**Background**
A consumer brand sells small outdoor pools with flat floors and wants a cordless pool cleaning robot to sell beside them. Its buyers now clean by hand with a net, or with a hose vacuum that ties up the filter pump. The robot will be made under contract, about 50,000 a year. It is an entry-level product, so cost matters a great deal.

**Goals**
- Clean a flat floor of up to 15 m², up to 1.5 m deep, working for 1 hour on a charge.
- Draw about 73 litres of water a minute through its filter, at a rated power of 22 W.
- Hold 0.3 kg of debris, and keep back grit of 0.4 mm and larger.
- Turn back at walls by itself, and take a new track each time.
- Start by itself under water, and stop in air.
- Open, empty and close by hand, without tools.
- Recharge within 6 hours from a USB supply of 5 V, 1.5 A.

**Constraints**
- At most 280 mm wide, 330 mm long and 240 mm high in use, and 160 mm high in its carton.
- At most 2.2 kg dry, so that a child or an older owner can lift it out.
- The carrying handle must bear 100 N from a hand that leans on it, at any point of the grip.
- IP68, for continuous use at 1.5 m.
- Chlorinated or mildly salted water up to 35 °C, and storage in full sun.
- A 12 mm test finger must not reach moving blades.
- Nothing may scratch or snag a vinyl liner.

# The design

**What an hour under water asks for**

At 22 W, an hour takes 22 Wh. Two 18650 cells in series hold 7.4 V × 3 Ah = 22.2 Wh. One cell would stop after half an hour. Three side by side measure 56 mm, and with walls they need a keel about 64 mm wide where 45 mm now does, which eats into the debris bin. I take two cells; as drawn, they leave no reserve.

Depth is mild: 1.5 m of water is 15 kPa. The harder loads come ashore, from 100 N on the handle and the weight of a robot full of wet debris.

**One motor for suction, drive and steering**

Driven wheels need a second motor, a gear train and another shaft seal. They also need grip. The robot presses on the floor with about 5 N. Even at the 2.2 kg limit that is under 7 N, and at a friction of 0.3 on a slimy liner the wheels would push with about 2 N.

The cleaning water can push harder. 73 l/min through about 595 mm² of nozzle leaves at 2.04 m/s, and 1.22 kg/s × 2.04 m/s is 2.5 N. Uneven flow raises the estimate to 2.7 N. So the pump drives the robot, and three free wheels carry it.

Speed is then an estimate of 0.36 m/s. With a mouth 84 mm wide, an hour sweeps 0.36 × 3600 × 0.084 = 109 m², or seven times the floor.

**Turning back without a second actuator**

Two fixed nozzles with a changeover flap would send the robot back along its own line. A head that turns half a circle also pushes it sideways on the way round, which gives the new track.

The head turns itself. Its jet passes 10.7 mm beside the axis, giving 2.7 N × 10.7 mm = 0.029 N m, and the pump's swirl adds up to the motor's 0.034 N m. Against that 0.06 N m, the PTFE thrust washer drags with about 5 N × 37.5 mm × 0.1 = 0.02 N m.

The floating handle is the escapement. Upright, a pawl on its pivot holds the head's lower fin. As the robot gathers way, drag leans the handle, and the same pawl frees that fin and catches the upper one. At a wall, or in a pause of the pump, the handle rises and lets the head go on to the other pawl. The nozzle is skewed by 6°, the angle at which the upper fin is held, so the running jet lies fore and aft.

A little over 20 cm³ of foam in the grip lifts with about 0.2 N. On its stop that gives 0.2 N × 66 mm = 13 N mm. Drag must beat this in motion and vanish at the wall, which needs testing.

**Heavy enough to stay down**

The sealed pod displaces about 0.4 litre and weighs about 0.49 kg, so it nearly floats. Three steel bars, 62 cm³ in all, add 0.49 kg, or 4.2 N under water. Close to 5 N then rests on the wheels.

That is just enough at a start, when the jet is 15° off line. When the jet sweeps through broadside, 2.7 N at 125 mm height tips the robot about the line from nose wheel to tail wheel. A small roller each side, 1.5 mm off the floor, catches it after 2°. More steel would cure this but break the mass limit.

**Pump and motor**

The impeller is 45 mm across, with a pitch of 27 mm. At 3600 rpm the pitch alone would advance the water 1.6 m/s, and 73 l/min needs 0.8 m/s, so half is left for slip. Lifting that flow by 0.04 bar takes 4.9 W. The motor's 0.034 N m at 377 rad/s gives 12.8 W, so the pump may be as poor as 38 % efficient. The motor draws 21 W, and the electronics have 1 W.

The remaining 8 W is heat. The motor hangs on an aluminium plate 1.5 mm thick, bedded in heat paste under the water-cooled lid. The can should stay about 30 K above the water, and a plastic wall shields the cells from it.

The motor's own bushes carry the impeller. A two-lip seal packed with grease closes the shaft.

**Keeping water out of the pod**

Motor, cells and board share one PC-ABS pod. A 2 mm silicone cord in a 1.5 mm groove is squeezed by 25 %. Thirteen screws stand outside it, at most 36 mm apart. At full depth the water presses the lid on with 15 kPa × 58 × 148 mm = 129 N.

A switch shaft would be one more moving seal. Instead the slider carries a magnet over a Hall switch: 12 mT when on, where 4.5 is needed, and 0.2 mT when off. Two stainless studs serve for charging and for sensing water. All leads hang from the lid and none leaves the pod.

**Bin, filter and opening**

Water enters 6 mm above the floor at 0.67 m/s, rises past a rubber flap and leaves through a 300 micron mesh in the roof of the bin. The flap closes when the pump stops. Seven soft fingers stir the dirt and touch the liner without scratching it.

Two side latches hook under the tray's flange, and a springy tongue on each clicks over two 0.8 mm teeth. With the latches swung out, cover, filter and tray lift apart.

**The handle under a leaning hand**

On its stop the handle stands 33° above level, so 84 N of the 100 N bends it. With the hand in the middle, each fork takes 42 N × 60 mm on two legs of 4.4 × 9 mm, or 21 MPa. At one end of the grip one side takes 83 % of the load, or 70 N. At the outer edge there the lever is 68 mm, and the stress rises to about 40 MPa. That side's stop then presses on its lug with 70 N × 87 / 18.5 = 330 N. ASA yields at roughly 45 MPa, which is too close when someone leans on the grip. Before release the legs must be 13 mm deep instead of 9, for 40 × (9 / 13)² = 19 MPa, with stops, lugs and the slotted web that holds the stops fit for the 330 N.

The grip has to be worked out with them. Near its end only the upper shell takes the load, as the cap's screws sit 12 mm further in: 70 N × 31 mm on a section modulus of about 50 mm³ is 43 MPa. With the hand over a screw, that side takes 64 N, and 64 N × 43 mm on the same section is 55 MPa, more than ASA bears. The grip cannot simply grow thicker, because the head slides in close beneath it at assembly, and thicker walls would take room from the float.

The stops are thumb slides. Drawn back 8 mm they clear the cover's lugs, and the handle folds flat for the carton.

**Materials and processes at 50,000 a year**

That volume pays for injection moulds. Outer parts are ASA, for sunlight. Slip ring, retainer, fork and pawls are acetal, because they slide or spring. Wheels and filter frame are PP, and the impeller is glass-filled PP. Walls are mostly 1.8 to 2.5 mm, with about 1° of draft. Slides are kept for cross bores and for undercuts such as the latches' windows.

Flaps, pads, foams and meshes are die cut. The motor plate is stamped, the studs are cold headed, and the weights are sawn from bar. Motor, cells, shaft seal, O-rings, pins, screws and connectors are bought.

**Assembly and service**

The electrics are built and plugged together on the upturned lid, and then the pod is closed and can be leak tested. The impeller goes on next. Handle and head are fitted to the cover, the retainer is screwed on from below, and the pod follows on four screws. Tail wheels and rollers snap into the tray from beneath. For service, four screws free the pod.

**Check against the brief**

The model does not yet have three changes needed before release: it still has handle legs 9 mm deep with their present grip, stops, lugs and web, 18650 cells in the smaller keel, and weights of painted mild steel.

- 15 m² at 1.5 m: seven sweeps by estimate; coverage to be tested.
- 1 hour at 22 W: missed. A new pack gives 60 minutes by calculation, with no reserve, to be tested; a pack worn to 80 % gives 48. Before release, two 21700 cells of 4 Ah must replace the 18650s, in a keel some 6 mm wider and 5 mm longer, with the nose 5 mm further out. How the nose wheel's well, the filter and the weights make room for that keel has to be worked out. 7.4 V × 4 Ah × 0.8 / 22 W gives 65 minutes when worn, to be tested too, for about 45 g more.
- 73 l/min: to be tested.
- 0.3 kg of debris: about a litre of room by estimate; holding it to be tested.
- Grit of 0.4 mm: the 0.3 mm mesh stops it; the fit round the filter's edge is to be tested.
- Turning back on a new track: to be tested. It hangs on the handle's balance of float and drag.
- Start in water, stop in air: provided by the studs; to be tested.
- Opening without tools: two latches open by hand, but the pull they need isn't shown. Each opening bends a 1.3 mm ASA tongue by about 0.8 mm; its strain and the pull have to be worked out, and its life tested.
- Charging: 22.2 Wh at 7.5 W is 3 hours, about 3.5 with losses, plus the final taper, where 6 are allowed. Met; the 4 Ah cells take about 4.7 hours plus taper, so their full charge is to be timed.
- Size: met, at 250 × 295 mm over latches and nose wheel, 215 mm high with the handle up, within 280 × 330 × 240 mm; about 300 mm long with the 4 Ah cells.
- Carton height: met, at 137 mm of the 160 allowed.
- Mass: 2.0 kg by estimate against 2.2 kg, and about 2.05 kg with the 4 Ah cells. The stronger handle and larger keel add to that, so the sum has to be redone with them and a sample weighed.
- 100 N on the handle: missed toward the ends of the grip, where 40 MPa in the legs comes too close to the 45 MPa at which ASA yields, and 55 MPa in the grip's shell exceeds it. Legs, grip, stops, lugs and web have to be worked out together, and then tested.
- IP68: to be tested. The shaft seal is the part that wears.
- Water at 35 °C: cell temperature to be tested, and likewise ashore, where full sun heats the closed pod.
- Sun and pool water: ASA and stainless steel suit them; ageing to be tested. The painted mild-steel weights do not: they lie in flooded pockets and will rust wherever the paint is broken, first at their stainless screws. They must be made of stainless steel too.
- Test finger: met. The intake's gaps let through about 6 mm at most. In the nozzle, two vanes would leave 11 to 12 mm, too near the finger's 12; three leave (38 − 3 × 1.7) / 4 = 8.2 mm, and 8.6 mm at the roof, where draft thins them. The third takes 5 % of the nozzle's area, so flow and thrust are to be tested with it. A child's finger is thinner still, so whether a small one can reach the blades is to be tested too.
- Liner: on the floor, only wheels, rollers and soft fingers touch in normal running; at a wall the body's rim and the latches do too. Both to be tested.
- Cost: not costed; parts, moulds and assembly have to be priced for 50,000 a year before release.

design.py (build123d, millimetres) builds the pieces and their assembly, and ends with product, the parts list, where each made piece names the folder of its shop programs. Its other words: bodies: what moves as one, the first standing still; joins: how the copies of a body hold; joints: a tree, each at 0 in the pose drawn; after: joints that move first; holds_by: the pair that keeps a setting, or hand, or load; stops: copies that meet at the end of a range; rolls: how it runs on the floor; cables: drawn only; order: each copy with the way it comes from, and how far; show: about six seconds of the product at work; comes_out: pulls right out; along: threaded on before the wire is fixed; limbs: a latch, tab or flap that bends as part of its piece; yearly: how many are made in a year; spec: the ratings, loads, sizes and flows of such a product; drives: what moves each axis; tools: tool points with their payload. Part 1 of 3:

FILE: design.py
"""Cordless, jet-driven pool cleaner, closed for work. The nose points to -y; the origin lies on the floor under the jet head.

The pump moves about 73 l/min at 3600 rpm and 21 W; its jet pushes with 2.7 N along the wheels' line; with the swirl, it turns the head clockwise with 0.06 N m.
The floating handle is the head's escapement. Upright, a pawl holds the head's lower fin. As the cleaner gathers way, drag leans the handle, and the
same pawl lets that fin go and catches the upper one. At a wall, or in a pause of the pump, the handle rises and frees the upper fin, and the head
turns on to the other pawl; as it sweeps round, the jet slews the cleaner onto a new track. Cover, filter and tray lift apart for emptying.
"""
import math
from functools import cache

from build123d import *


# Mouldings
WALL, THIN, RIB, GAP = 2.5, 1.8, 1.4, 0.3
DRAFT, BOSS_DRAFT, RIB_DRAFT = 1, 0.6, 0.55
PILOT, CLEAR, BOSS = 2.4, 3.2, 6.4  # for 2.9 screws
SMALL_PILOT, SMALL_CLEAR, SMALL_BOSS = 1.8, 2.5, 5  # for 2.2 screws
PRESS = 0.1

# Body in plan: half width, half length, radii of side, corner and end
SEAM = 62
PLAN = (123, 145, 275, 106, 250)
BAY_X, BAY_HALF, BAY_SWEEP = 105, 73, 6  # the bays behind the latches

# Cover
SKIRT_LEAN, SHOULDER_R, CREASE_R, CROWN_R, ROOF = 6, 9, 2, 950, 2.8
DOME = [(0, 106), (53, 103.5), (83, 99), (106, 92), (121, 84.5), (140, 71), (153, 59)]  # distance from the head, height
GROOVE = [(0, 46, 63, 96.5), (33, 45, 62, 95.5), (68, 42, 58, 92), (96, 37, 54, 86), (118, 31, 50, 78.5), (136, 24, 46, 70), (151, 18, 42, 64)]  # distance, inner and outer foot, floor
GROOVE_FLARE, SHELF_DEPTH, SHELF_END, SHELF_SKEW = 30, 5.5, 133, 45
HORN = [(0, 63, 88, 101, 115, 113.5, 95), (22, 63, 86, 100, 114, 114.5, 95), (50, 64, 81, 92, 110, 111, 93), (78, 62, 74, 80, 104, 103, 89),
        (98, 57, 68, 72, 95, 95.5, 84), (115, 52, 63, 66, 80, 85, 76)]  # distance, inner foot, crest, crest, outer foot, top, base
NECK_R, NECK_TOP, NECK_BORE, COLLAR_Z = 44, 111, 72, 104
VENT_AT, VENT = (-30, -118), (2.5, 5)
AIR_HOLE, HORN_VENT_Y, NECK_VENT = 3, 9, (8, 6, 4)  # air leaves at the tops of the horns and of the neck
RIM_RIBS, RIM_RIB_FOOT = [(34, -141), (88, -113), (34, 141), (88, 113)], 56.4

# Handle; its own frame has the pivot on x and the grip toward +y
PIVOT_Z, HANDLE_TILT = 119.5, 33
BRACKET_X, BRACKET_W, BRACKET_R, LUG_W, LUG_REACH = 94.5, 13, 14, 7, 20
ARCH_OUT, ARCH_IN = (107, 95, 230, 51), (80, 63, 245, 21)  # half width, height, top radius, corner radius
HANDLE_T, HANDLE_RIM, WEB_T, LEG_W, HUB_R, HUB_X, FORK_Y = 9, 3.2, 2.4, 4.4, 7, 109.5, 20
GRIP_HALF, GRIP_T, GRIP_PROUD, GRIP_BOSS, GRIP_SCREWS = 62, 13, 0.8, 8, [(-50, 73), (50, 73)]
GRIP_NOTCHES, GRIP_NOTCH = [(-52, 57), (0, 63), (52, 57)], (5, 7, 1.2)
STOP_X, STOP_W, STOP_Y, STOP_SLIDE, RAIL_END = (ARCH_OUT[0] + ARCH_IN[0]) / 2, 17, (17, 36), 8, 38
JAW_END, JAW_NECK, JAW_PLAY, NOSE_GAP = 27, 12, 0.15, 0.3  # the detent holds a stop's nose off the bracket, so that the handle floats freely
DETENT, DETENT_Y, RIDGE_H, DETENT_BEND = (8, 1.5), 39, 0.75, 3.5  # a leaf under the stop clicks into one of two grooves with about 8 N
PIN_D, PIN_FLAT, PIN_END, PIN_COLLAR, PIN_WASHER = 7, 2.8, 106.2, 17, (9, 0.8)
FINGER_D, FINGER_OFF, FINGER_X, FINGER_TURNS = 4.4, 6, 71, (46, 102)  # turns: from straight down toward the nose, with the handle upright

# Jet head
HEAD_R, HEAD_Z, HEAD_SEAM, HEAD_TOP = 58, 114, 124, 136.5
SPOUT_Y, SPOUT_HALF, NOZZLE_W, HEAD_WALL, HEAD_ROOF = 64, 22, 38, 2, 2.4
UPPER_FIN_Y, LOWER_FIN_Y, FIN_T, LOWER_FIN_TOP = 7.6, -13.4, 3.8, 116.2  # the leading edges
FIN = [(52.5, 16, FIN_T), (59, 12.5, FIN_T), (69.5, 5, 0.9), (75, 3.2, 1.4)]  # radius, width, thickness at the back; the tips pass clear of the pawls' collars
HEAD_DRAINS, HEAD_DRAIN_STEP, TRIM_NOTCH_TURN = 3, 72, 70
HEAD_VENTS, HEAD_VENT_R, HEAD_VENT_STEP, HEAD_VENT_D = 5, 49.5, 9, 2.6
HEAD_SCREWS = [(-44, 18), (44, 18), (-31, -34), (31, -34)]
TRIM_EDGE = [(21, -42), (34, -29), (41, -9), (40, 10), (32, 27), (25, 40), (23, 52), (25, 66)]
TRIM_PEGS, PEG_D, TRIM_SINK, TRIM_T, TRIM_INSET = [(43, -24), (48, 4), (35, 35)], 3, 1, 1.8, 0.9
DUCT_R, SPIGOT_R, SHROUD_Z, RETAINER_R, RETAINER_SCREW_R = 23.7, 34, 89, 39.5, 29
NOZZLE_L, NOZZLE_X, NOZZLE_SKEW, VANE_X = 15, 4, 6, 9.9  # the skew is the turn at which a pawl holds the upper fin, so that the jet then lies fore and aft
THRUST_T, HEAD_FLOAT, PILOT_LIP = 0.5, 0.6, 1.3
SPIGOT_FOOT = COLLAR_Z - THRUST_T - HEAD_FLOAT
HEAD_RANGE, HEAD_CAUGHT = [-2.9, 185.8], 170.9  # between the pawls with the handle on its nose stop; where the upright handle catches the lower fin

# Latches
LATCH_Z, LATCH_TOP, LATCH_GAP, LATCH_OPEN = 28, 88.6, 1.5, 11
LATCH_CURVE = [(LATCH_Z, 3.4), (42, 0.8), (SEAM, -0.7), (LATCH_TOP, 1.8)]  # height, inset from the plan
FIELD_HALF, FIELD_TOP, FIELD_RISE = 53, 69, 1.3
HINGE_X, HINGE_Z, HINGE_Y, HINGE_D, CLIP_W = 113.4, 85, 18, 3, 8
HOOK_X, HOOK_Y, HOOK_W, RAMP_YS, REST_Z = 109, 40, 18, (21, 34, 46), 66
TONGUE_W, TONGUE_ROOT, TONGUE_T, TONGUE_BEND, TONGUE_WINDOW = 36, 118.6, 1.3, 4.8, (5.2, 4.8)
TOOTH_X, TOOTH_Y, TOOTH_H, TOOTH = 113.15, 8, 0.8, (4.9, 4)  # the teeth run out to the flange's edge: an opened latch rests against them, clear of the flange

# Tray
BOTTOM, TRAY_LEAN, TRAY_R, LEDGE = 12, 5.5, 8, 52.4
FLOOR = BOTTOM + WALL
BILGE_X, FLANGE_Z, FLANGE_INSET, FLANGE_END, FLANGE_HOLE_Y, BAY_RIBS = 83, 41.8, 7, 115.4, 54, (29, 44)
BIN_INSET, BIN_X, SILL_INSET, WALL_RIBS = 9.5, 100.6, 4.6, [(62, 134)]  # the filter lies on the bin's wall, and its rim on a sill in the outer wall
WHEEL_D, WHEEL_W, AXLE_D, WHEEL_POCKETS = 44, 16, 4, 12
HUB_END = 1.2  # how far a wheel's hub stands out
AXLE_Z = WHEEL_D / 2
STEER_Y, TRAIL, STEER, POST_D, POST_TOP, FORK_T = -131, 3, 10, 8, 57, 3
FORK_FLOAT, CATCH_W, CATCH_T, CATCH_ROOT, CATCH_BEND, PIP_R, PIP = 0.1, 6, 2, 6, 4.5, 17.5, (2.4, 0.7)  # the steering is set by hand to one of three notches
WELL_HALF, WELL_Y, WELL_TOP = 15.5, -102.8, LEDGE - WALL
SHOE_HALF, SHOE_TOP, SOLE_Y, SHOE_SCREWS = 33.5, 28, -88, [(-28, -94), (28, -94)]
NOSE_SLOTS, NOSE_SLOT_W = (44, 67), 4.5
TAIL_X, TAIL_Y, HUMP_R, HUMP_W, TAIL_AXLE = 67, 101, 25, 18.4, 28
WHEELS = [(0, STEER_Y + TRAIL), (-TAIL_X, TAIL_Y), (TAIL_X, TAIL_Y)]
ROLLER_AT, ROLLER_D, ROLLER_W, FAIRING = (85, 2, 14.5), 26, 7, (14, 12, 34)  # one each side under a small hump, 1.5 off the floor
ROLLERS = [(s * ROLLER_AT[0], ROLLER_AT[1]) for s in (-1, 1)]
PRONG_T, PRONG_TIP, PRONG_TAPER, PRONG_SLIT, PRONG_LIP = 1.3, 2.5, 8, 1, 0.05  # two springy prongs hold each end of a tail axle or roller pin; a lip is that share of the pin
DIMPLE_AT = (73, -49)
MOUTH_Y, MOUTH, MOUTH_TOP, MOUTH_FOOT = 89, (84, 22), 28, 6
FLAP, FLAP_T, FLAP_ROOT, FLAP_BUTTONS, FLAP_PEGS = (96, 37), 1.5, 105, [(-28, 113), (28, 113)], [(-14, 114), (14, 114)]
BUTTON_D, BUTTON_HEAD, BUTTON_L = 3.6, 9, 8
SCRAPER_Y, SCRAPER_L, SCRAPER_T, SCRAPER_SEAT = 63, 108, 2.4, 23.5
SCRAPER_FINGERS, SCRAPER_FINGER = 7, (4, 9)
DRAIN_AT, DRAIN, DRAIN_FLAP, DRAIN_BUTTON = (56, -77), (20, 16), (30, 36), (8, 17)
POCKET_AT, POCKET_TURN, POCKET_L, POCKET_SEAT = (45.5, -111.5), 22, 52, SHOE_TOP + WALL
POCKET_DRAINS, POCKET_DRAIN_D = [(14, 4), (22, 4)], 2  # in a nose pocket, one each side of its rib
# The sealed pod floats nearly all its own weight, so steel keeps close to 5 N on the wheels. That bears the jet at a start (15 degrees off the line);
# while the jet sweeps through broadside, the cleaner leans 2 degrees onto a roller
NOSE_WEIGHT, PAD_T = (50, 20, 20), 1.5
TAIL_POCKET, TAIL_WEIGHT = (72, 120.5, 50), (64, 10, 35)  # pocket: width, front, top
TAIL_WEIGHT_Y = TAIL_POCKET[1] + TAIL_WEIGHT[1] / 2 + GAP
WEIGHT_SCREW_X, WEIGHT_TAP, WEIGHT_DRILL = 5, (3, 7), (2.5, 9)  # one M3 screw from below holds each weight

# Filter
DECK, DECK_Y, DECK_TOP, DECK_LEAN = (95, 127, 326, 76, 300), -5, 68, 10
FILTER_INSET, SUMP, SUMP_Y, SUMP_Z, SUMP_LEAN, NOTCH_R = 3.8, (78, 165, 16), -35.5, 47, 7, 6.5
SCALLOP_X, SCALLOP_R, SCALLOP_Z = 43, 7, 59
FILTER_POSTS, TAIL_POST, POST_H, MESH_T = [(81, 9), (72, -82)], (0, 92), 12, 0.3
EAR_RIBS, NOSE_RIBS, SIDE_RIBS, KEEL_LIP = [(103, -93), (103, 93)], [(45, -139)], [(96.6, -30), (96.6, 30)], 3
MESH_TOP = DECK_TOP - THIN
MESH_INSET, MESH_CLEAR, MESH_LAP = 5.6, 3.4, 3.2  # the lap allows for the frame's 1.6 % of shrinkage
STEP_Z = 54.8  # sump and pod step up over the nose wheel
EYE_AT, EYE = (55, -97), (8.5, 12)

# Sealed pod
POD, POD_Y, POD_WALL, POD_RIM, POD_JOINT, LID_TOP = (58, 148, 14), -37, 2.4, 4.6, 75, 77.5
KEEL, KEEL_Y, KEEL_Z = (45, 127, 8, 20), -33.5, 16  # width, length, radii at front and rear
KEEL_FRONT = KEEL_Y - KEEL[1] / 2
SEAL_CORD, SEAL_GROOVE = 2, (2.8, 1.5)
POD_SCREWS = [(s * x, y) for s in (-1, 1) for x, y in ((17.5, -116), (34, -98), (34, -66), (34, -33), (34, 1), (28.5, 36.5))] + [(0, 42)]  # outside the seal, 36 apart at most
POD_BOSS_Z = 68.5
MOUNTS, MOUNT_Z = [(s * 42, y) for s in (-1, 1) for y in (-80, 15)], 66
MOTOR_D, MOTOR_L, MOTOR_PILOT, PILOT_H, MOTOR_PITCH = 35.8, 50, 13, 4.5, 25  # 540-size face
SHAFT_D, TIP_D, SHAFT_FLAT, SHAFT_LEAD, SHAFT_TOP = 5, 3, 1.1, (0.5, 1.4), 105  # thread and flat lie on the thin tip, which passes the seal's lips freely
MOTOR_PLATE_T, MOTOR_PLATE_FRONT, MOTOR_PLATE_SCREWS = 1.5, -30.5, [(x, y) for x in (-19, 19) for y in (-19, 19)]
MOTOR_Z = POD_JOINT - MOTOR_PLATE_T
LIP_SEAL, LIP_SEAL_Z = (12, 6), 79.8
GUARD_BARS, GUARD_R, GUARD_TOP = 20, 26.5, 88.2  # gaps of 6 keep fingers from the impeller
IMPELLER_D, HUB_D, HUB_Z, HUB_TOP = 45, 10, 87.5, 99.5
BLADES, BLADE_SPAN, BLADE_RISE, BLADE_T, BLADE_Z = 4, 45, 3.4, (3, 1.3), 92  # a pitch of 27; thickness at root and tip
BOARD, BOARD_Y, BOARD_Z, BOARD_T = (48, 64), -64, 68.4, 1.6
BOARD_HOLES, PACK_POLES = [(0, -26), (-15.5, 27.5), (15.5, 27.5)], 4
PACK_SOCKET, MOTOR_SOCKET, STUD_SOCKET = (-13, -12), (0, 24), (12, -12)  # on the board
CELL_D, PACK_L, PACK_Y, PACK_Z = 18.8, 68, -57.2, 30  # two sleeved 18650 cells
CLAMP_Z, CLAMP_T, CLAMP_W, PACK_PAD = 41.4, 2.2, 36, (30, 24, 3)
CLAMP_LEG, LEG_BORE, LEG_FLOOR, SHIELD_T, LEAD_CLIP = 8, 5.4, 2.8, 1.6, (15.4, -17.5)

# Control plate
PLATE_Y, PLATE_HALF, PLATE_TOP, PLATE_SLOPE = (-115, -77), (16.5, 24.5), 101.5, 11
STUDS, STUD_D, STUD_SEAT, STUD_L, STUD_HEAD = [(-10, -104), (10, -104)], 4, 95.4, 27, (6.2, 2.2)
STUD_NECK, STUD_TIP, STUD_THREAD, STUD_LEAD = (4.2, 3), 3, 4.2, (0.7, 2.1)  # a square neck against turning; the M3 tip passes the O-ring freely
LAMP_AT, LAMP_SEAT, PLATE_SCREW = (13, -86), 98, (0, -72)
SWITCH_Y, SWITCH_TRAVEL, KNOB, KNOB_TOP, SHELF_Z = -85, 8, (8.4, 5), 109, 91
SHELF, SHELF_Y, RAIL_X, SLIDER_FOOT = (11.2, 24.5, 2), -6.75, 5.05, 8.4  # the shelf runs between the plate and two rails of the lid
MAGNET, SLIDER_PAD, PAD_SQUEEZE, PAD_Y = (6, 3), 3, 0.9, -14
MAGNET_Z, HALL_Y = LID_TOP + 0.6, SWITCH_Y + 4  # on at the tail end: 12 mT, where the Hall switch needs 4.5; off at the nose end: 0.2 mT, where it lets go at 1
O_RING, O_RING_SEAT = (STUD_D, 1.5), (6.4, 1.9)
TAG_Z, TAG_REACH, TAG_L = POD_JOINT - 2.2, 5.7, 8

# Bought parts
VH, XH = (3.96, 7.3, 3.2, 1.1, 16.5), (2.5, 4.4, 2, 0.6, 9.8)  # JST series: pitch, depth, base, post, mated height
NOSE_AXLE, PIN_L, MOTOR_TAG_X, DESICCANT_Y = 24, 16, 13, 25.5
STAINLESS, NYLON = {"material": "stainless steel 316", "finish": "stainless steel"}, {"material": "PA6", "finish": "white plastic"}


def tan(degrees):
    return math.tan(math.radians(degrees))


def both(places):
    """The places on the right, and their mirror images on the left."""
    return [(s * x, y) for x, y in places for s in (-1, 1)]


def oval(sizes, y, inset=0):
    """Eight tangent arcs about (0, y)."""
    half_x, half_y, side, corner, end = sizes
    s, e = Vector(half_x - side, 0), Vector(0, half_y - end)
    span, way = (e - s).length, (e - s).normalized()
    along = ((side - corner) ** 2 - (end - corner) ** 2 + span**2) / (2 * span)
    c = s + way * along + Vector(-way.Y, way.X) * math.sqrt((side - corner) ** 2 - along**2)
    a, b = (c - s).normalized(), (c - e).normalized()
    quarter = [c + v * (corner - inset) for v in (a, (a + b).normalized(), b)]
    half = [Vector(half_x - inset, 0), *quarter, Vector(0, half_y - inset), *(Vector(-p.X, p.Y) for p in quarter[::-1])]
    points = [p + Vector(0, y) for p in (*half, *(-p for p in half))]
    return Face(Wire([Edge.make_three_point_arc(*(points[(k + i) % 16] for i in range(3))) for k in range(1, 16, 2)]))


def plan(inset=0):
    return oval(PLAN, 0, inset)


def oblong(sizes, y, inset=0):
    width, length, radius = sizes
    with BuildSketch() as outline, Locations((0, y)):
        RectangleRounded(width - 2 * inset, length - 2 * inset, radius - inset)
    return outline.face()


def stack(*levels):
    """A ruled solid through (height, outline) levels."""
    return Solid.make_loft([Pos(0, 0, z) * outline.outer_wire() for z, outline in levels], ruled=True)


def drafted(outline, z0, z1, inset=0, lean=DRAFT):
    """outline(inset) at z0, narrowing toward z1."""
    return stack((z0, outline(inset)), (z1, outline(inset + abs(z1 - z0) * tan(lean))))


def block(size, z0, z1, radius=0, lean=DRAFT):
    """A drafted block about the z axis, of that size at z0 and narrowing toward z1."""
    def outline(inset):
        return oblong((*size, radius), 0, inset) if radius else Face.make_rect(size[0] - 2 * inset, size[1] - 2 * inset)
    return drafted(outline, z0, z1, lean=lean)


def put(shape, places, mode=Mode.ADD):
    with Locations(*places):
        add(shape, mode=mode)


def posts(places, d, z0, z1, mode=Mode.ADD, lean=DRAFT):
    """Round bosses or cored pockets, d across at z0 and narrowing toward z1."""
    axis, high = Plane((0, 0, z0), x_dir=(1, 0, 0), z_dir=(0, 0, z1 - z0)), abs(z1 - z0)
    put(Solid.make_cone(d / 2, d / 2 - high * tan(lean), high, axis) if lean else Solid.make_cylinder(d / 2, high, axis), places, mode)


def holes(places, d, z0, z1):
    posts(places, d, z0, z1, Mode.SUBTRACT, 0)


def cored(places, d, mouth, floor):
    """Deep holes, d across at the mouth, drafted for their core pins."""
    posts(places, d, mouth, floor, Mode.SUBTRACT, BOSS_DRAFT)


def lead_ins(places, d, z, way, size=0.4):
    """Chamfers at the mouths of holes that run from z up (1) or down (-1)."""
    posts(places, d + 2 * size, z, z + way * (size + 0.1), Mode.SUBTRACT, 45)


def pair(shape, mode=Mode.ADD):
    """Adds a feature of the right side and its mirror image."""
    add([shape, shape.mirror(Plane.YZ)], mode=mode)


def turned(*profile):
    """Revolves a profile of (radius, z) about z."""
    with BuildSketch(Plane.XZ) as section:
        Polygon(*profile, align=None)
    return Solid.revolve(section.sketch.face(), 360, Axis.Z)


def blended(corners, blend):
    """A closed section whose inner corners are blended over that length."""
    points = [Vector(corners[0])]
    for before, at, after in zip(corners, corners[1:], corners[2:]):
        for other in (before, None, after):
            way = Vector(other or at) - Vector(at)
            points.append(Vector(at) + (way.normalized() * min(blend, way.length * 0.4) if other else way))
    points.append(Vector(corners[-1]))
    spans = len(points) - 3
    return Wire([Edge.make_bspline(points, [0] * 3 + list(range(spans + 1)) + [spans] * 3, 3), Edge.make_line(points[-1], points[0])])


def fore_and_aft(rows):
    """Rows that are given by their distance from the head, laid out from nose to tail."""
    return [(-r[0], *r[1:]) for r in rows[:0:-1]] + rows


def bay(x, half):
    """The bay behind the right latch, whose back wall stands at x."""
    with BuildSketch() as outline:
        with BuildLine():
            ends = [(x - BAY_SWEEP, s * half) for s in (-1, 1)]
            ThreePointArc(ends[0], (x, 0), ends[1])
            Polyline(ends[1], (PLAN[0] + 15, ends[1][1]), (PLAN[0] + 15, ends[0][1]), ends[0])
        make_face()
        fillet(outline.vertices().group_by(Axis.X)[0], 5 + half - BAY_HALF)
    return outline.face()


# ---------------------------------------------------------------- cover

@cache
def dome(sink):
    """All that lies under the cover's crown, lowered by sink."""
    with BuildSketch(Plane.YZ) as section:
        with BuildLine():
            crest = Spline([(y, z - sink) for y, z in fore_and_aft(DOME)])
            Polyline(crest @ 1, ((crest @ 1).X, 30), ((crest @ 0).X, 30), crest @ 0)
        make_face()
    axis = Axis((0, 0, DOME[0][1] - CROWN_R), (0, 1, 0))
    return Solid.revolve(section.sketch.face().rotate(axis, -10), 20, axis)


@cache
def horn():
    """The ridge that rises to the right handle bracket."""
    return Solid.make_loft([blended([(foot_in, y, base), (crest_in, y, top), (crest_out, y, top), (foot_out, y, base)], 2.5)
                            for y, foot_in, crest_in, crest_out, foot_out, top, base in fore_and_aft(HORN)])


@cache
def groove():
    """The channel between the middle panel and the right cheek, with its step."""
    deep = 16
    flare = deep * tan(GROOVE_FLARE)
    with BuildPart() as tool:
        add(Solid.make_loft([blended([(x0 - flare, y, z + deep), (x0, y, z), (x1, y, z), (x1 + flare, y, z + deep)], 1.5) for y, x0, x1, z in fore_and_aft(GROOVE)]))
        with BuildPart(mode=Mode.SUBTRACT):
            reach = lambda drop: Face(Wire.make_polygon([(x, s * (SHELF_END + drop - x * tan(SHELF_SKEW))) for x, s in ((25, -1), (80, -1), (80, 1), (25, 1))]))
            add(stack((78, reach(14)), (104, reach(-18))))
            add(dome(SHELF_DEPTH), mode=Mode.INTERSECT)
    return tool.solid()


def bracket(inset):
    """The round bracket of the right handle pivot, with a stop lug before and behind it."""
    foot, slope = PIVOT_Z - 12 - 2 * inset, tan(HANDLE_TILT)
    face = PIVOT_Z - (HANDLE_T / 2 + inset) / math.cos(math.radians(HANDLE_TILT))
    reach, radius = LUG_REACH - inset, BRACKET_R - inset
    with BuildPart() as lugs:
        with BuildSketch(Plane.YZ):
            Polygon((-reach - 0.4, foot), (reach + 0.4, foot), (reach, face + reach * slope), (0, face), (-reach, face + reach * slope), align=None)
        extrude(amount=BRACKET_W, both=True)
        add(block((LUG_W - 2 * inset, 50), PIVOT_Z + 16, foot, lean=-DRAFT), mode=Mode.INTERSECT)
    with BuildPart() as drum:
        with BuildSketch(Plane.YZ):
            with BuildLine():
                arc = CenterArc((0, PIVOT_Z), radius, 3, 174)
                Polyline(arc @ 1, (-radius - 0.7, foot), (radius + 0.7, foot), arc @ 0)
            make_face()
        extrude(amount=BRACKET_W, both=True)
        add(block((BRACKET_W - 2 * inset, 50), PIVOT_Z + 16, foot, lean=-DRAFT), mode=Mode.INTERSECT)
        add(lugs.part)
    return Pos(BRACKET_X, 0) * drum.solid()


@cache
def cover_skin(share):
    """The cover as a solid: 0 gives its outside, 1 the room inside."""
    inset, sink = WALL * share, ROOF * share
    with BuildPart() as skin:
        add(drafted(plan, SEAM - share, NECK_TOP, inset, SKIRT_LEAN))
        add(dome(sink), mode=Mode.INTERSECT)
        fillet(skin.faces().filter_by(GeomType.REVOLUTION)[0].edges(), SHOULDER_R - inset)
        for feature, mode in ((horn(), Mode.ADD), (groove(), Mode.SUBTRACT)):
            pair(Pos(0, 0, -sink) * feature, mode)
            if not share:
                fillet(skin.edges(Select.NEW), CREASE_R)
        posts([(0, 0)], 2 * (NECK_R - inset), NECK_TOP - inset, GROOVE[0][3] - 1 + 2 * share, lean=-3)
        pair(bracket(inset))
    return skin.solid()


def plate_outline(inset=0):
    (front, rear), (narrow, wide) = PLATE_Y, PLATE_HALF
    with BuildSketch() as outline:
        Polygon((inset - narrow, front + inset), (narrow - inset, front + inset), (wide - inset, rear - inset), (inset - wide, rear - inset), align=None)
        fillet(outline.vertices(), 7 - inset)
    return outline.face()


def latch_outline(gap):
    """A latch as seen from the side, grown by gap."""
    half, top = BAY_HALF - 0.8 + gap / 2, LATCH_TOP + gap
    with BuildSketch(Plane.YZ) as outline:
        Polygon((-half - gap, LATCH_Z), (half + gap, LATCH_Z), (half, top), (-half, top), align=None)
        fillet(outline.vertices().group_by(Axis.Y)[-1], 13 + gap)
        fillet(outline.vertices().group_by(Axis.Y)[0], 4)
    return outline.sketch.face()


def rim_places(points):
    """Places on the plan's outline nearest to the points, with x pointing inward."""
    rim = plan().outer_wire()
    spots = [rim.closest_points(Vector(p))[0] for p in both(points)]
    return [Pos(p) * Rot(0, 0, math.degrees(math.atan2((t := rim.tangent_at(p)).X, -t.Y))) for p in spots]


def neck_vent():
    width, length, depth = NECK_VENT
    return Pos(0, NECK_R - 1.5) * block((width, length), NECK_TOP + 1, NECK_TOP - depth)


def make_cover():
    lug_ys = [s * HINGE_Y + k * (CLIP_W / 2 + 1.7) for s in (-1, 1) for k in (-1, 1)]
    with BuildPart() as lug:  # hinge lug of a latch
        with BuildSketch(Plane.XZ):
            Polygon((BAY_X - 1.5, HINGE_Z - 3.6), (HINGE_X + 2.7, HINGE_Z - 3.6), (HINGE_X + 2.8, HINGE_Z + 6), (PLAN[0], HINGE_Z + 6), (PLAN[0], NECK_TOP), (BAY_X - 1.5, NECK_TOP), align=None)
        extrude(amount=3, both=True)
        add(block((2 * PLAN[0] + 2, 2.8), NECK_TOP, HINGE_Z - 5, lean=BOSS_DRAFT), mode=Mode.INTERSECT)
    with BuildPart() as bay_wall:  # shuts the suction side off behind a latch
        add(stack((SEAM - 2, bay(BAY_X - 1.5, BAY_HALF + 3.2)), (NECK_TOP + 5, bay(BAY_X - 2.1, BAY_HALF + 3.8))))
        add(stack((SEAM - 2, bay(BAY_X, BAY_HALF + 1.7)), (NECK_TOP + 5, bay(BAY_X + 0.6, BAY_HALF + 1.1))), mode=Mode.SUBTRACT)
        put(lug.part, [(0, y) for y in lug_ys])
    with BuildPart() as room:
        add(cover_skin(1))
        pair(bay_wall.solid(), Mode.SUBTRACT)
        put(Pos(5.2, 0) * block((8, 1.8), SEAM + 33, SEAM - 2, lean=RIB_DRAFT), rim_places(RIM_RIBS), Mode.SUBTRACT)
        posts(MOUNTS, BOSS + 0.8, NECK_TOP - 8, LID_TOP, Mode.SUBTRACT, BOSS_DRAFT)
        posts([(0, 0)], NECK_BORE + 2 * WALL, NECK_TOP, COLLAR_Z, Mode.SUBTRACT)
    with BuildPart() as cover:
        add(cover_skin(0))
        add(room.part, mode=Mode.SUBTRACT)
        # Tabs that find the tray's rim and hold the filter down
        tab = stack((SEAM + 1, Pos(5.8, 0) * Face.make_rect(5.6, 1.15)), (RIM_RIB_FOOT, Pos(6.2, 0) * Face.make_rect(4.6, 1)))
        put(tab, rim_places(RIM_RIBS))
        # Openings for the latches, the head, the control plate and trapped air
        side = Solid.extrude(Pos(BAY_X + 1, 0) * latch_outline(LATCH_GAP), (25, 0, 0))
        pair(side.cut(*(Solid.make_box(15, 4, 20, Plane((HINGE_X + 2.9 - 15, y - 2, HINGE_Z - 10))) for y in lug_ys)), Mode.SUBTRACT)
        holes([(0, 0)], NECK_BORE, COLLAR_Z - 1, NECK_TOP + 1)
        lead_ins([(0, 0)], NECK_BORE, NECK_TOP, -1)
        add(drafted(plate_outline, LID_TOP, NECK_TOP, -GAP), mode=Mode.SUBTRACT)
        put(block(VENT, NECK_TOP - 15, LID_TOP - 5), [VENT_AT], Mode.SUBTRACT)
        holes(both([(BRACKET_X, HORN_VENT_Y)]), AIR_HOLE, PIVOT_Z + 3, PIVOT_Z + BRACKET_R)
        add(neck_vent(), mode=Mode.SUBTRACT)
        for x, y in MOUNTS:
            cored([(x, y)], PILOT, LID_TOP, LID_TOP + (11 if y < 0 else 20))
        lead_ins(MOUNTS, PILOT, LID_TOP, 1)
        # Bores of the handle pivots and the latch pins
        pair(Solid.make_cylinder(PIN_D / 2 + 0.05, BRACKET_W + 4, Plane.YZ.shift_origin((0, 0, PIVOT_Z)).offset(BRACKET_X - BRACKET_W / 2 - 2)), Mode.SUBTRACT)
        pair(Solid.make_cylinder(HINGE_D / 2, 2 * HINGE_Y + 20, Plane((HINGE_X, -HINGE_Y - 10, HINGE_Z), z_dir=(0, 1, 0))), Mode.SUBTRACT)
    return cover.part


def flank(proud):
    """All that lies inside a latch's outer face moved out by proud, about the centre of the plan's side arc."""
    axis_x = PLAN[0] - PLAN[2]
    with BuildSketch(Plane.XZ) as section:
        with BuildLine():
            rows = [(LATCH_Z - 4, LATCH_CURVE[0][1] + 1), *LATCH_CURVE[1:-1], (LATCH_TOP + 4, LATCH_CURVE[-1][1] + 0.6)]
            curve = Spline([(PLAN[0] - inset + proud, z) for z, inset in rows])
            Polyline(curve @ 1, (BILGE_X, rows[-1][0]), (BILGE_X, rows[0][0]), curve @ 0)
        make_face()
    axis = Axis((axis_x, 0, 0), (0, 0, 1))
    return Solid.revolve(section.sketch.face().rotate(axis, -20), 40, axis)


def make_latch():
    hook_top, outside = FLANGE_Z - 0.2, PLAN[0] + 5
    with BuildPart() as field:
        with BuildSketch(Plane.YZ.offset(BAY_X)) as outline:
            Polygon(*[(s * y, z) for s in (1, -1) for y, z in [(FIELD_HALF + 14, LATCH_Z + 1), (FIELD_HALF, LATCH_Z + 19), (FIELD_HALF, FIELD_TOP)][::s]], align=None)
            fillet(outline.vertices().group_by(Axis.Y)[-1], 6)
            fillet(outline.vertices().filter_by_position(Axis.Y, LATCH_Z + 10, LATCH_Z + 25), 30)
        extrude(amount=outside - BAY_X)
        add(flank(FIELD_RISE), mode=Mode.INTERSECT)
    with BuildPart() as clip:  # clicks over a hinge pin
        with BuildSketch(Plane.XZ):
            with Locations((HINGE_X + 2.6, HINGE_Z)):
                Trapezoid(6.4, 10, 89, rotation=90)
            with Locations((HINGE_X, HINGE_Z)):
                Circle(HINGE_D / 2 + 0.1, mode=Mode.SUBTRACT)
                Polygon((0, -1.35), (0, 1.35), (-1.4, 1.35), (-3, 2), (-3, -2), (-1.4, -1.35), align=None, mode=Mode.SUBTRACT)
        extrude(amount=CLIP_W / 2, both=True)
        add(Plane((HINGE_X - 4, 0, HINGE_Z), x_dir=(0, 1, 0), z_dir=(1, 0, 0)) * block((2.6, 12), 0, 14), mode=Mode.SUBTRACT)
    toward_tray = Plane((outside, 0, 0), x_dir=(0, 1, 0), z_dir=(-1, 0, 0))
    with BuildPart() as ramp:  # rides over the tray's flange as the cover comes down
        with BuildSketch(Plane.XZ):
            Polygon((HOOK_X, hook_top), (HOOK_X, hook_top - WALL), (HOOK_X + 8, LATCH_Z + 1), (outside, LATCH_Z + 1), (outside, hook_top), align=None)
        extrude(amount=WALL, both=True)
        put(toward_tray * block((RIB + 0.2, 40), 0, outside - HOOK_X, lean=0.5), [(0, 0, hook_top - 20)], Mode.INTERSECT)
    with BuildPart() as tongue:  # springs over the tray's teeth
        put(toward_tray * block((TONGUE_W, TONGUE_T), 0, outside - HOOK_X, lean=0.5), [(0, 0, FLANGE_Z - TONGUE_T / 2)])
        chamfer(tongue.edges().group_by(Axis.X)[0].sort_by(Axis.Z)[-1], 0.25)
        put(block(TONGUE_WINDOW, FLANGE_Z, hook_top - 3, lean=-DRAFT), [(TOOTH_X, s * TOOTH_Y) for s in (-1, 1)], Mode.SUBTRACT)
    with BuildPart() as catches:
        put(ramp.part, [(0, s * y) for y in RAMP_YS for s in (-1, 1)])
        put(toward_tray * block((10, THIN), 0, outside - BAY_X - 0.1, lean=0.5), [(0, 0, REST_Z)])  # rests on the cover, so that the latch hangs no further in than shut
        put(toward_tray * block((HOOK_W, WALL), 0, outside - HOOK_X, lean=0.5), [(0, s * HOOK_Y, hook_top - WALL / 2) for s in (-1, 1)])
        add(tongue.part)
        put(clip.part, [(0, s * HINGE_Y) for s in (-1, 1)])
        add(flank(-1), mode=Mode.INTERSECT)
    with BuildPart() as latch:
        add(flank(0))
        add(field.part)
        add(Solid.extrude(Pos(BAY_X, 0) * latch_outline(0), (outside - BAY_X, 0, 0)), mode=Mode.INTERSECT)
        add(flank(-WALL), mode=Mode.SUBTRACT)
        add(catches.part)
    return latch.part


# ---------------------------------------------------------------- handle

def arch_side(sizes, inset, foot):
    half, high, top, corner = sizes
    with BuildSketch() as outline:
        with Locations((0, high - top)):
            Circle(top - inset)
        with Locations((0, foot)):
            Rectangle(2 * (half - inset), 2 * high, align=(Align.CENTER, Align.MIN), mode=Mode.INTERSECT)
        fillet(outline.vertices().group_by(Axis.Y)[-1], corner - inset)
    return outline.face()


def arch(inset=0, foot=0):
    return (arch_side(ARCH_OUT, inset, foot) - arch_side(ARCH_IN, -inset, foot - 1)).face()


def grip(inset=0):
    return (arch(inset - GRIP_PROUD) & Face.make_rect(2 * (GRIP_HALF - inset), 300)).face()


def grip_shell(way, inset):
    """The upper (1) or lower (-1) half of the hollow grip as a solid."""
    with BuildPart() as half:
        add(drafted(grip, 0, way * (GRIP_T / 2 - inset), inset, 4))
        rim = half.faces().sort_by(Axis.Z)[-1 if way > 0 else 0].edges()
        fillet([e for e in rim if e.length > GRIP_HALF], 3.4 - inset)
    return half.solid()


def flatted(d, flat):
    """A round section with a flat on its +x side."""
    with BuildSketch() as section:
        Circle(d / 2)
        with Locations((flat, 0)):
            Rectangle(d, d, align=(Align.MIN, Align.CENTER), mode=Mode.SUBTRACT)
    return section.face()


def pawl_seat():
    """The keyed bore through the right hubs, and room for the screw's head."""
    with BuildPart() as seat:
        extrude(Pos(0, 0, ARCH_IN[0]) * Rot(0, 0, 90) * flatted(PIN_D + 0.1, PIN_FLAT + 0.05), amount=PIN_END - ARCH_IN[0])
        posts([(0, 0)], PIN_WASHER[0] + 0.6, HUB_X, PIN_END)
    return Rot(0, 90, 0) * seat.solid()


def ridge(width):
    """The ridge of a stop's detent, across the handle's leg."""
    foot = -WEB_T / 2 - JAW_PLAY
    with BuildPart() as bar:
        with BuildSketch(Plane.YZ), Locations((DETENT_Y, foot)):
            Trapezoid(2 * RIDGE_H + 0.5, RIDGE_H, 45, align=(Align.CENTER, Align.MIN))
        extrude(amount=width / 2, both=True)
    return bar.part


def make_handle():
    inner_leg, outer_leg = ARCH_IN[0], ARCH_OUT[0] - LEG_W
    with BuildPart() as hubs:
        for way in (1, -1):
            for radius, x0, x1 in ((HUB_R, inner_leg, inner_leg + LEG_W), (HUB_R, outer_leg, HUB_X),
                                   (HUB_R - 1.6, inner_leg + 1, BRACKET_X - BRACKET_W / 2 - 0.65), (HUB_R - 1.6, BRACKET_X + BRACKET_W / 2 + 0.65, HUB_X - 1)):
                faces = Pos((x0 + x1) / 2, 0) * block((x1 - x0, 3 * HUB_R), 0, way * (HUB_R + 1), lean=BOSS_DRAFT)
                add(Solid.make_cylinder(radius, HUB_X + 1, Plane.YZ).intersect(faces))
    with BuildPart() as handle:
        for way in (1, -1):
            add(drafted(arch, 0, way * HANDLE_T / 2, lean=2))
            add(drafted(lambda inset: arch(inset, FORK_Y - 8), way * HANDLE_T / 2, way * WEB_T / 2, HANDLE_RIM, 3), mode=Mode.SUBTRACT)
        for way in (1, -1):  # rails beside the stops
            put(block((2.4, RAIL_END - FORK_Y + 9), 0, way * (HANDLE_T / 2 - 0.4)), both([(STOP_X + s * (STOP_W / 2 + 1.6), (RAIL_END + FORK_Y - 9) / 2) for s in (-1, 1)]))
        # Forks round the cover's brackets
        fork = (outer_leg - inner_leg - LEG_W, 2 * FORK_Y)
        for way in (1, -1):
            put(block(fork, 0, way * HANDLE_T, lean=-DRAFT), both([(STOP_X, 0)]), Mode.SUBTRACT)
        pair(hubs.part)
        # Grip, open underneath for the float
        add(Solid.extrude(grip(-GAP), (0, 0, -HANDLE_T)), mode=Mode.SUBTRACT)
        add(grip_shell(1, 0))
        add(grip_shell(1, WALL), mode=Mode.SUBTRACT)
        posts(GRIP_SCREWS, SMALL_BOSS, GRIP_T / 2 - 1, -2)
        cored(GRIP_SCREWS, SMALL_PILOT, -2, GRIP_T / 2 - WALL)
        # The slot for each stop's neck, and the grooves of its detent
        put(block((JAW_NECK + 0.4, 2 * (JAW_END + STOP_SLIDE - FORK_Y)), -WEB_T, WEB_T, lean=0), both([(STOP_X, FORK_Y)]), Mode.SUBTRACT)
        put(ridge(DETENT[0] + 0.8), both([(STOP_X, 0), (STOP_X, STOP_SLIDE)]), Mode.SUBTRACT)
        pair(pawl_seat(), Mode.SUBTRACT)
    return handle.part


def grip_notches():
    return [Pos(x, y) * block(GRIP_NOTCH[:2], 0, -GRIP_NOTCH[2]) for x, y in GRIP_NOTCHES]


def make_grip_cap():
    with BuildPart() as cap:
        add(grip_shell(-1, 0))
        add(grip_shell(-1, WALL), mode=Mode.SUBTRACT)
        add(grip_notches(), mode=Mode.SUBTRACT)
        posts(GRIP_SCREWS, GRIP_BOSS, 1 - GRIP_T / 2, -2)
        posts(GRIP_SCREWS, 4.9, -GRIP_T / 2, -3.7, Mode.SUBTRACT)
        holes(GRIP_SCREWS, SMALL_CLEAR, -4, 0)
    return cap.part


def make_float():
    with BuildPart() as foam:
        with BuildSketch(Plane.XY.offset(WALL - GRIP_T / 2)):
            add(grip(WALL + 1.3))
            with Locations(*GRIP_SCREWS):
                Circle(GRIP_BOSS / 2, mode=Mode.SUBTRACT)
        extrude(amount=GRIP_T - 2 * WALL)
    return foam.part


def make_handle_stop():
    """A thumb slide that straddles the handle's web. Forward, it meets the bracket's lugs; drawn back, it clears them, and the handle folds flat."""
    (near, far), top, web = STOP_Y, HANDLE_T / 2, WEB_T / 2
    jaw, nose, tail = -web - JAW_PLAY, BRACKET_R + NOSE_GAP, DETENT_Y + RIDGE_H + 0.6
    with BuildPart() as stop:
        put(block((STOP_W, far - near), web, top), [(0, (near + far) / 2)])
        put(block((JAW_NECK, JAW_END - nose), web, jaw, lean=0), [(0, (nose + JAW_END) / 2)])
        put(block((STOP_W, JAW_END - near), jaw, -top), [(0, (near + JAW_END) / 2)])
        put(block((JAW_NECK - 2 * WALL, JAW_END - near - 2 * WALL), -top, top - WALL), [(0, (near + JAW_END) / 2)], Mode.SUBTRACT)
        put(block((DETENT[0], tail - JAW_END + 1), jaw, jaw - DETENT[1]), [(0, (tail + JAW_END - 1) / 2)])
        add(ridge(DETENT[0]))
        put(block((STOP_W - 7, 1.2), top, top + 0.9), [(0, far - 2 - 2.4 * k) for k in range(5)])
        put(block((1.2, 11), top, top + 0.9), both([(STOP_W / 2 - 1, far - 7)]))
        with BuildSketch(Plane.XY.offset(top - 0.6)), Locations((0, far - 8.6)):  # an arrow shows the way
            RegularPolygon(2.8, 3, rotation=90)
        extrude(amount=2, mode=Mode.SUBTRACT)
    return stop.part


def make_pawl_pin():
    """Along z, which points outward in the product; y points to the grip."""
    collar = ARCH_IN[0]
    fingers = [Vector(0, -FINGER_OFF).rotate(Axis.Z, -turn) for turn in FINGER_TURNS]
    span = fingers[1] - fingers[0]
    with BuildPart() as pin:
        posts([(0, 0)], PIN_COLLAR, collar - THIN, collar)
        add(Rot(0, 0, 90) * drafted(lambda inset: flatted(PIN_D - 2 * inset, PIN_FLAT - inset), collar, PIN_END, lean=RIB_DRAFT))
        chamfer(pin.faces().sort_by(Axis.Z)[-1].edges(), 0.3)
        posts(fingers, FINGER_D, collar - THIN, FINGER_X)
        put(block((span.length, 2.4), collar - THIN, FINGER_X + 2), [Pos(fingers[0] + span / 2) * Rot(0, 0, math.degrees(math.atan2(span.Y, span.X)))])
        posts([(0, 0)], 3.6, collar - THIN, PIN_END - 10, Mode.SUBTRACT, BOSS_DRAFT)
        cored([(0, 0)], PILOT, PIN_END, PIN_END - 10)
    return pin.part


# ---------------------------------------------------------------- jet head

def teardrop(inset=0):
    tip = Vector(SPOUT_HALF, SPOUT_Y)
    lean = math.atan2(tip.X, tip.Y) + math.acos(HEAD_R / tip.length)
    r, y = HEAD_R - inset, SPOUT_Y - inset
    touch, half = (r * math.sin(lean), r * math.cos(lean)), (r - y * math.cos(lean)) / math.sin(lean)
    with BuildSketch() as outline:
        with BuildLine():
            ThreePointArc((-touch[0], touch[1]), (0, -r), touch)
            Polyline(touch, (half, y), (-half, y), (-touch[0], touch[1]))
        make_face()
    return outline.face()


def fin(y, z, way):
    """A fin that leads with its square edge at y, and stands up (1) or down (-1) from its flat face at z. Its other face is a ramp:
    a pawl that comes onto it pushes the head aside."""
    return Solid.make_loft([Wire.make_polygon([(x, y, z), (x, y + width, z), (x, y + width, z + way * back), (x, y, z + way * FIN_T)]) for x, width, back in FIN], ruled=True)


def in_nozzle(x, y):
    """A place in the skewed nozzle, on the line that leaves it at x."""
    return NOZZLE_X + x + (SPOUT_Y - y) * tan(NOZZLE_SKEW), y


def duct(inset):
    """The water's way from the pump to the nozzle."""
    r, half, far = DUCT_R + 0.6 - inset, NOZZLE_W / 2 - inset, SPOUT_Y + 3
    knee = SPOUT_Y - NOZZLE_L
    with BuildSketch() as outline:
        with BuildLine():
            arc = CenterArc((0, 0), r, 175, 190)
            Polyline(arc @ 1, in_nozzle(half, knee), in_nozzle(half, far), in_nozzle(-half, far), in_nozzle(-half, knee), arc @ 0)
        make_face()
    return outline.face()


def retainer_screws():
    return [tuple(place.position)[:2] for place in PolarLocations(RETAINER_SCREW_R, 3, -90)]


def make_head_body():
    floor, roof, foot = HEAD_Z + HEAD_WALL, HEAD_TOP - HEAD_ROOF, SPIGOT_FOOT
    with BuildPart() as duct_wall:
        add(drafted(duct, floor, roof, -2, 0.7))
        add(drafted(lambda inset: teardrop(inset), floor - 1, roof + 1, HEAD_WALL + 0.8), mode=Mode.INTERSECT)
    with BuildPart() as head:
        add(stack((HEAD_Z, teardrop(0.9)), (floor, teardrop(-0.15)), (HEAD_SEAM, teardrop(0))))
        add(fin(LOWER_FIN_Y, LOWER_FIN_TOP - FIN_T, 1))
        add(drafted(teardrop, HEAD_SEAM, floor, HEAD_WALL - 0.1), mode=Mode.SUBTRACT)
        add(duct_wall.solid())
        add(drafted(duct, floor, roof + 1, 0, -0.7), mode=Mode.SUBTRACT)
        # The jet passes 11 beside the axis, which turns the head; the vanes keep fingers out
        put(block((1.7, NOZZLE_L), floor, roof, lean=0.7), [Pos(*in_nozzle(x, SPOUT_Y - NOZZLE_L / 2 - GAP)) * Rot(0, 0, NOZZLE_SKEW) for x in (-VANE_X, 0, VANE_X)])
        # Double-walled spigot that turns in the slip ring
        posts([(0, 0)], 2 * SPIGOT_R, HEAD_Z, foot, lean=BOSS_DRAFT)
        add(turned((DUCT_R + 1.9, HEAD_Z), (DUCT_R + 1.7, foot), (SPIGOT_R - 1.7, foot), (SPIGOT_R - 1.9, HEAD_Z)), mode=Mode.SUBTRACT)
        posts(retainer_screws(), BOSS + 1.6, HEAD_Z, foot)
        posts([(0, 0)], 2 * DUCT_R, foot, floor + 1, Mode.SUBTRACT, -BOSS_DRAFT)
        cored(retainer_screws(), PILOT, foot, HEAD_Z)
        lead_ins(retainer_screws(), PILOT, foot, 1)
        holes([(-x, -y) for x, y in retainer_screws()], AIR_HOLE, HEAD_Z, floor)  # vents of the spigot
        put(block((5, 2), HEAD_Z, floor), list(PolarLocations(HEAD_R - 1.2, HEAD_DRAINS, -90 - HEAD_DRAIN_STEP, HEAD_DRAIN_STEP * HEAD_DRAINS)), Mode.SUBTRACT)
        posts(HEAD_SCREWS, 9.6, floor, HEAD_SEAM)
        posts(HEAD_SCREWS, 6.4, HEAD_Z, HEAD_SEAM - 2, Mode.SUBTRACT)
        holes(HEAD_SCREWS, CLEAR, HEAD_Z, HEAD_SEAM)
    return head.part


def trim_outline(inset, grow):
    """The right trim, as far out as inset from the head's edge; its inner edge is moved by grow."""
    edge = [(x - grow, y) for x, y in TRIM_EDGE]
    with BuildSketch() as outline:
        with BuildLine():
            Spline(edge)
            Polyline(edge[-1], (HEAD_R + 5, edge[-1][1]), (HEAD_R + 5, -HEAD_R), (edge[0][0] + 2, -HEAD_R), edge[0])
        make_face()
        add(teardrop(inset), mode=Mode.INTERSECT)
        if inset > 0:
            fillet(outline.vertices().sort_by(Axis.Y)[-1], 1.2)
    return outline.face()


def make_head_cap():
    roof = HEAD_TOP - HEAD_ROOF
    with BuildPart() as cap:
        add(drafted(teardrop, HEAD_SEAM, HEAD_TOP))
        fillet(cap.faces().sort_by(Axis.Z)[-1].edges(), 2)
        add(fin(UPPER_FIN_Y, HEAD_SEAM + FIN_T, -1))
        add(drafted(teardrop, HEAD_SEAM, roof, HEAD_WALL), mode=Mode.SUBTRACT)
        put(block((NOZZLE_W, 10), HEAD_SEAM, roof), [(NOZZLE_X, SPOUT_Y)], Mode.SUBTRACT)
        pair(Solid.extrude(Pos(0, 0, HEAD_TOP - TRIM_SINK) * trim_outline(-1, 0.2), (0, 0, 2)), Mode.SUBTRACT)
        posts(HEAD_SCREWS, BOSS, roof, HEAD_SEAM)
        cored(HEAD_SCREWS, PILOT, HEAD_SEAM, roof - 0.4)
        lead_ins(HEAD_SCREWS, PILOT, HEAD_SEAM, 1)
        posts(both(TRIM_PEGS), PEG_D + 3, roof, roof - 2)
        holes(both(TRIM_PEGS), PEG_D + 0.1, roof - 2, HEAD_TOP)
        with PolarLocations(HEAD_VENT_R, HEAD_VENTS, -90 - HEAD_VENT_STEP * (HEAD_VENTS - 1) / 2, HEAD_VENT_STEP * HEAD_VENTS), Locations((0, 0, roof)):
            Cylinder(HEAD_VENT_D / 2, 6, mode=Mode.SUBTRACT)
    return cap.part


def make_right_trim():
    seat = HEAD_TOP - TRIM_SINK
    with BuildPart() as trim:
        extrude(Pos(0, 0, seat) * trim_outline(TRIM_INSET, 0), amount=TRIM_T, dir=(0, 0, 1))
        fillet(trim.faces().sort_by(Axis.Z)[-1].edges(), 0.6)
        posts(TRIM_PEGS, PEG_D, seat, seat - 3, lean=0)
        chamfer(trim.edges().group_by(Axis.Z)[0], 0.4)
    return trim.part


def make_left_trim():
    with BuildPart() as trim:
        add(make_right_trim())
        mirror(about=Plane.YZ, mode=Mode.REPLACE)
        put(block((5, 6), HEAD_TOP + 1, HEAD_TOP - TRIM_SINK), list(PolarLocations(HEAD_R - 0.5, 1, -90 - TRIM_NOTCH_TURN)), Mode.SUBTRACT)  # for a blade to lift it
    return trim.part


def make_slip_ring():  # floats between the cover's neck and the head
    bore, seat, foot = SPIGOT_R + GAP, NECK_BORE / 2 - 0.25, COLLAR_Z + PILOT_LIP
    with BuildPart() as ring:
        add(turned((bore, foot), (seat - 0.5, foot), (seat, foot + 0.8), (seat, NECK_TOP), (NECK_R - 3, NECK_TOP), (NECK_R - 3.2, HEAD_Z - 1), (bore + 3, HEAD_Z - 1), (bore + 2.8, HEAD_Z), (bore + 0.6, HEAD_Z), (bore + 0.1, HEAD_Z - 0.5)))
    return ring.part


def make_retainer():  # holds the head down and shrouds the impeller
    top = SPIGOT_FOOT
    lip = [(SPIGOT_R + r, top + z) for r, z in ((0.85, 0), (0.85, 0.7), (0.65, PILOT_LIP), (0.2, PILOT_LIP), (0, 0.7), (0, 0))]  # carries the thrust washer, and finds the spigot
    with BuildPart() as ring:
        add(turned((DUCT_R, top), (DUCT_R, SHROUD_Z + 12), (DUCT_R + 0.2, SHROUD_Z + 0.8), (DUCT_R + 0.8, SHROUD_Z), (DUCT_R + 1.8, SHROUD_Z), (DUCT_R + 2.1, top - WALL), (RETAINER_R, top - WALL), (RETAINER_R, top), *lip))
        holes(retainer_screws(), CLEAR, top - WALL, top)
    return ring.part


# ---------------------------------------------------------------- tray

@cache
def tub(inset):
    with BuildPart() as body:
        add(drafted(plan, SEAM, BOTTOM + inset, inset, TRAY_LEAN))
        fillet(body.faces().sort_by(Axis.Z)[0].edges(), TRAY_R - inset)
    return body.solid()

def arch_way(radius, width, height, edge):
    """Room for a wheel on the x axis at that height, open downward."""
    with BuildPart() as way:
        with BuildSketch(Plane.YZ):
            with BuildLine():
                arc = CenterArc((0, height), radius, 3, 174)
                half = (arc @ 0).X + ((arc @ 0).Y - BOTTOM + 2) * tan(3)
                Polyline(arc @ 1, (-half, BOTTOM - 2), (half, BOTTOM - 2), arc @ 0)
            make_face()
        extrude(amount=width, both=True)
        add(block((width, 4 * radius), height + radius + 1, BOTTOM - 2, lean=-DRAFT), mode=Mode.INTERSECT)
        fillet([e for e in way.edges() if e.center().Z > BOTTOM and abs(e.center().X) > 1], edge)
    return way.solid()


def axle_pocket(d, length, height, grow=0):
    """Room for an axle and its prongs, open downward, grown all round."""
    above = d / 2 + PRONG_SLIT
    half = d / 2 + PRONG_T + above * tan(PRONG_TAPER) + PRONG_SLIT
    return block((length + 2 * (GAP + grow), 2 * (half + grow)), height + above + grow, BOTTOM - 2, GAP + grow, -DRAFT)


def axle_slot(d, length, height):
    """Seats that an axle snaps into from below. Slits free the prongs at their backs and ends, so that they can spread."""
    r, throat, root = d / 2, d / 2 - PRONG_LIP * d, d / 2 + 2 * PRONG_SLIT
    back = lambda z: (r + PRONG_T + z * tan(PRONG_TAPER), z)
    side = [(throat, 0), (throat, -0.7 * r), (r + 0.05, -PRONG_TIP), back(-PRONG_TIP), back(root)]
    with BuildPart() as prongs:
        with BuildSketch(Plane.YZ), Locations((0, height)):
            Polygon(*side, *[(-y, z) for y, z in side[::-1]], align=None)
            Circle(r, mode=Mode.SUBTRACT)
        extrude(amount=length, both=True)
        add(block((length + 2 * (GAP - PRONG_SLIT), length), height + root, BOTTOM - 2), mode=Mode.INTERSECT)
    with BuildPart() as slot:
        add(axle_pocket(d, length, height))
        add(prongs.part, mode=Mode.SUBTRACT)
    return slot.solid()


def nose_room(half, top, grow):
    """A room in the nose that is open downward and forward, grown all round."""
    back = WELL_Y + (WELL_TOP - top) * tan(DRAFT)
    return Pos(0, back - 40) * block((2 * (half + grow), 80 + 2 * grow), top + grow, BOTTOM - 4, 3 + grow, -DRAFT)


@cache
def tray_skin(share):
    """The tray as a solid: 0 gives its outside, 1 the room inside."""
    t = WALL * share
    with BuildPart() as skin:
        add(tub(t))
        levels = [(BOTTOM - 1, BILGE_X - 1.3 * t, 0.8 + t), (FLANGE_Z + 1 + t / 2, BAY_X + 0.25 - 1.15 * t, 1.15 * t), (SEAM + 1, BAY_X - 0.95 * t, 0.3 + 0.85 * t)]
        pair(stack(*[(z, bay(x, BAY_HALF + more)) for z, x, more in levels]), Mode.SUBTRACT)
        # Nose: the wheel's well, and the rebate for the shoe
        add([nose_room(WELL_HALF, WELL_TOP, t), nose_room(SHOE_HALF, SHOE_TOP, t)], mode=Mode.SUBTRACT)
        # Fairings in the bays, for the outer seats of the rollers' pins
        put(block((FAIRING[0] - 2 * t, FAIRING[1] - 2 * t), FAIRING[2], BOTTOM + t), both([(ROLLER_AT[0] + 5, ROLLER_AT[1])]))
        # Humps over the tail wheels and the side rollers, and over their axles
        tails = both([(TAIL_X, TAIL_Y)])
        put(arch_way(HUMP_R + t, HUMP_W + 2 * t, AXLE_Z, 5 + t), tails, Mode.SUBTRACT)
        put(arch_way(ROLLER_D / 2 + 1.5 + t, ROLLER_W + 1 + 2 * t, ROLLER_AT[2], 1 + t), ROLLERS, Mode.SUBTRACT)
        if share:
            put(axle_pocket(AXLE_D, TAIL_AXLE, AXLE_Z, t), tails, Mode.SUBTRACT)
            put(axle_pocket(HINGE_D, PIN_L, ROLLER_AT[2], t), ROLLERS, Mode.SUBTRACT)
        put(Solid.make_sphere(8 + t), [(*DIMPLE_AT, BOTTOM - 6)], Mode.SUBTRACT)
    return skin.solid()


def pocket_place(side):
    return Pos(side * POCKET_AT[0], POCKET_AT[1]) * Rot(0, 0, side * POCKET_TURN)


def weight_screws():
    """Where the screws of the two nose weights stand."""
    return [tuple((pocket_place(s) * Pos(s * WEIGHT_SCREW_X, 0)).position)[:2] for s in (-1, 1)]


def drain_buttons():
    return both([(DRAIN_AT[0] + s * DRAIN_BUTTON[0], DRAIN_AT[1] + DRAIN_BUTTON[1]) for s in (-1, 1)])


def nose_slots():
    with BuildPart() as slots:
        put(block((NOSE_SLOT_W, 40), SHOE_TOP, BOTTOM - 1, lean=-DRAFT), both([(x, STEER_Y) for x in NOSE_SLOTS]))
        add(drafted(plan, BOTTOM - 2, SEAM, BIN_INSET - 0.7, -RIB_DRAFT), mode=Mode.SUBTRACT)
    return slots.part
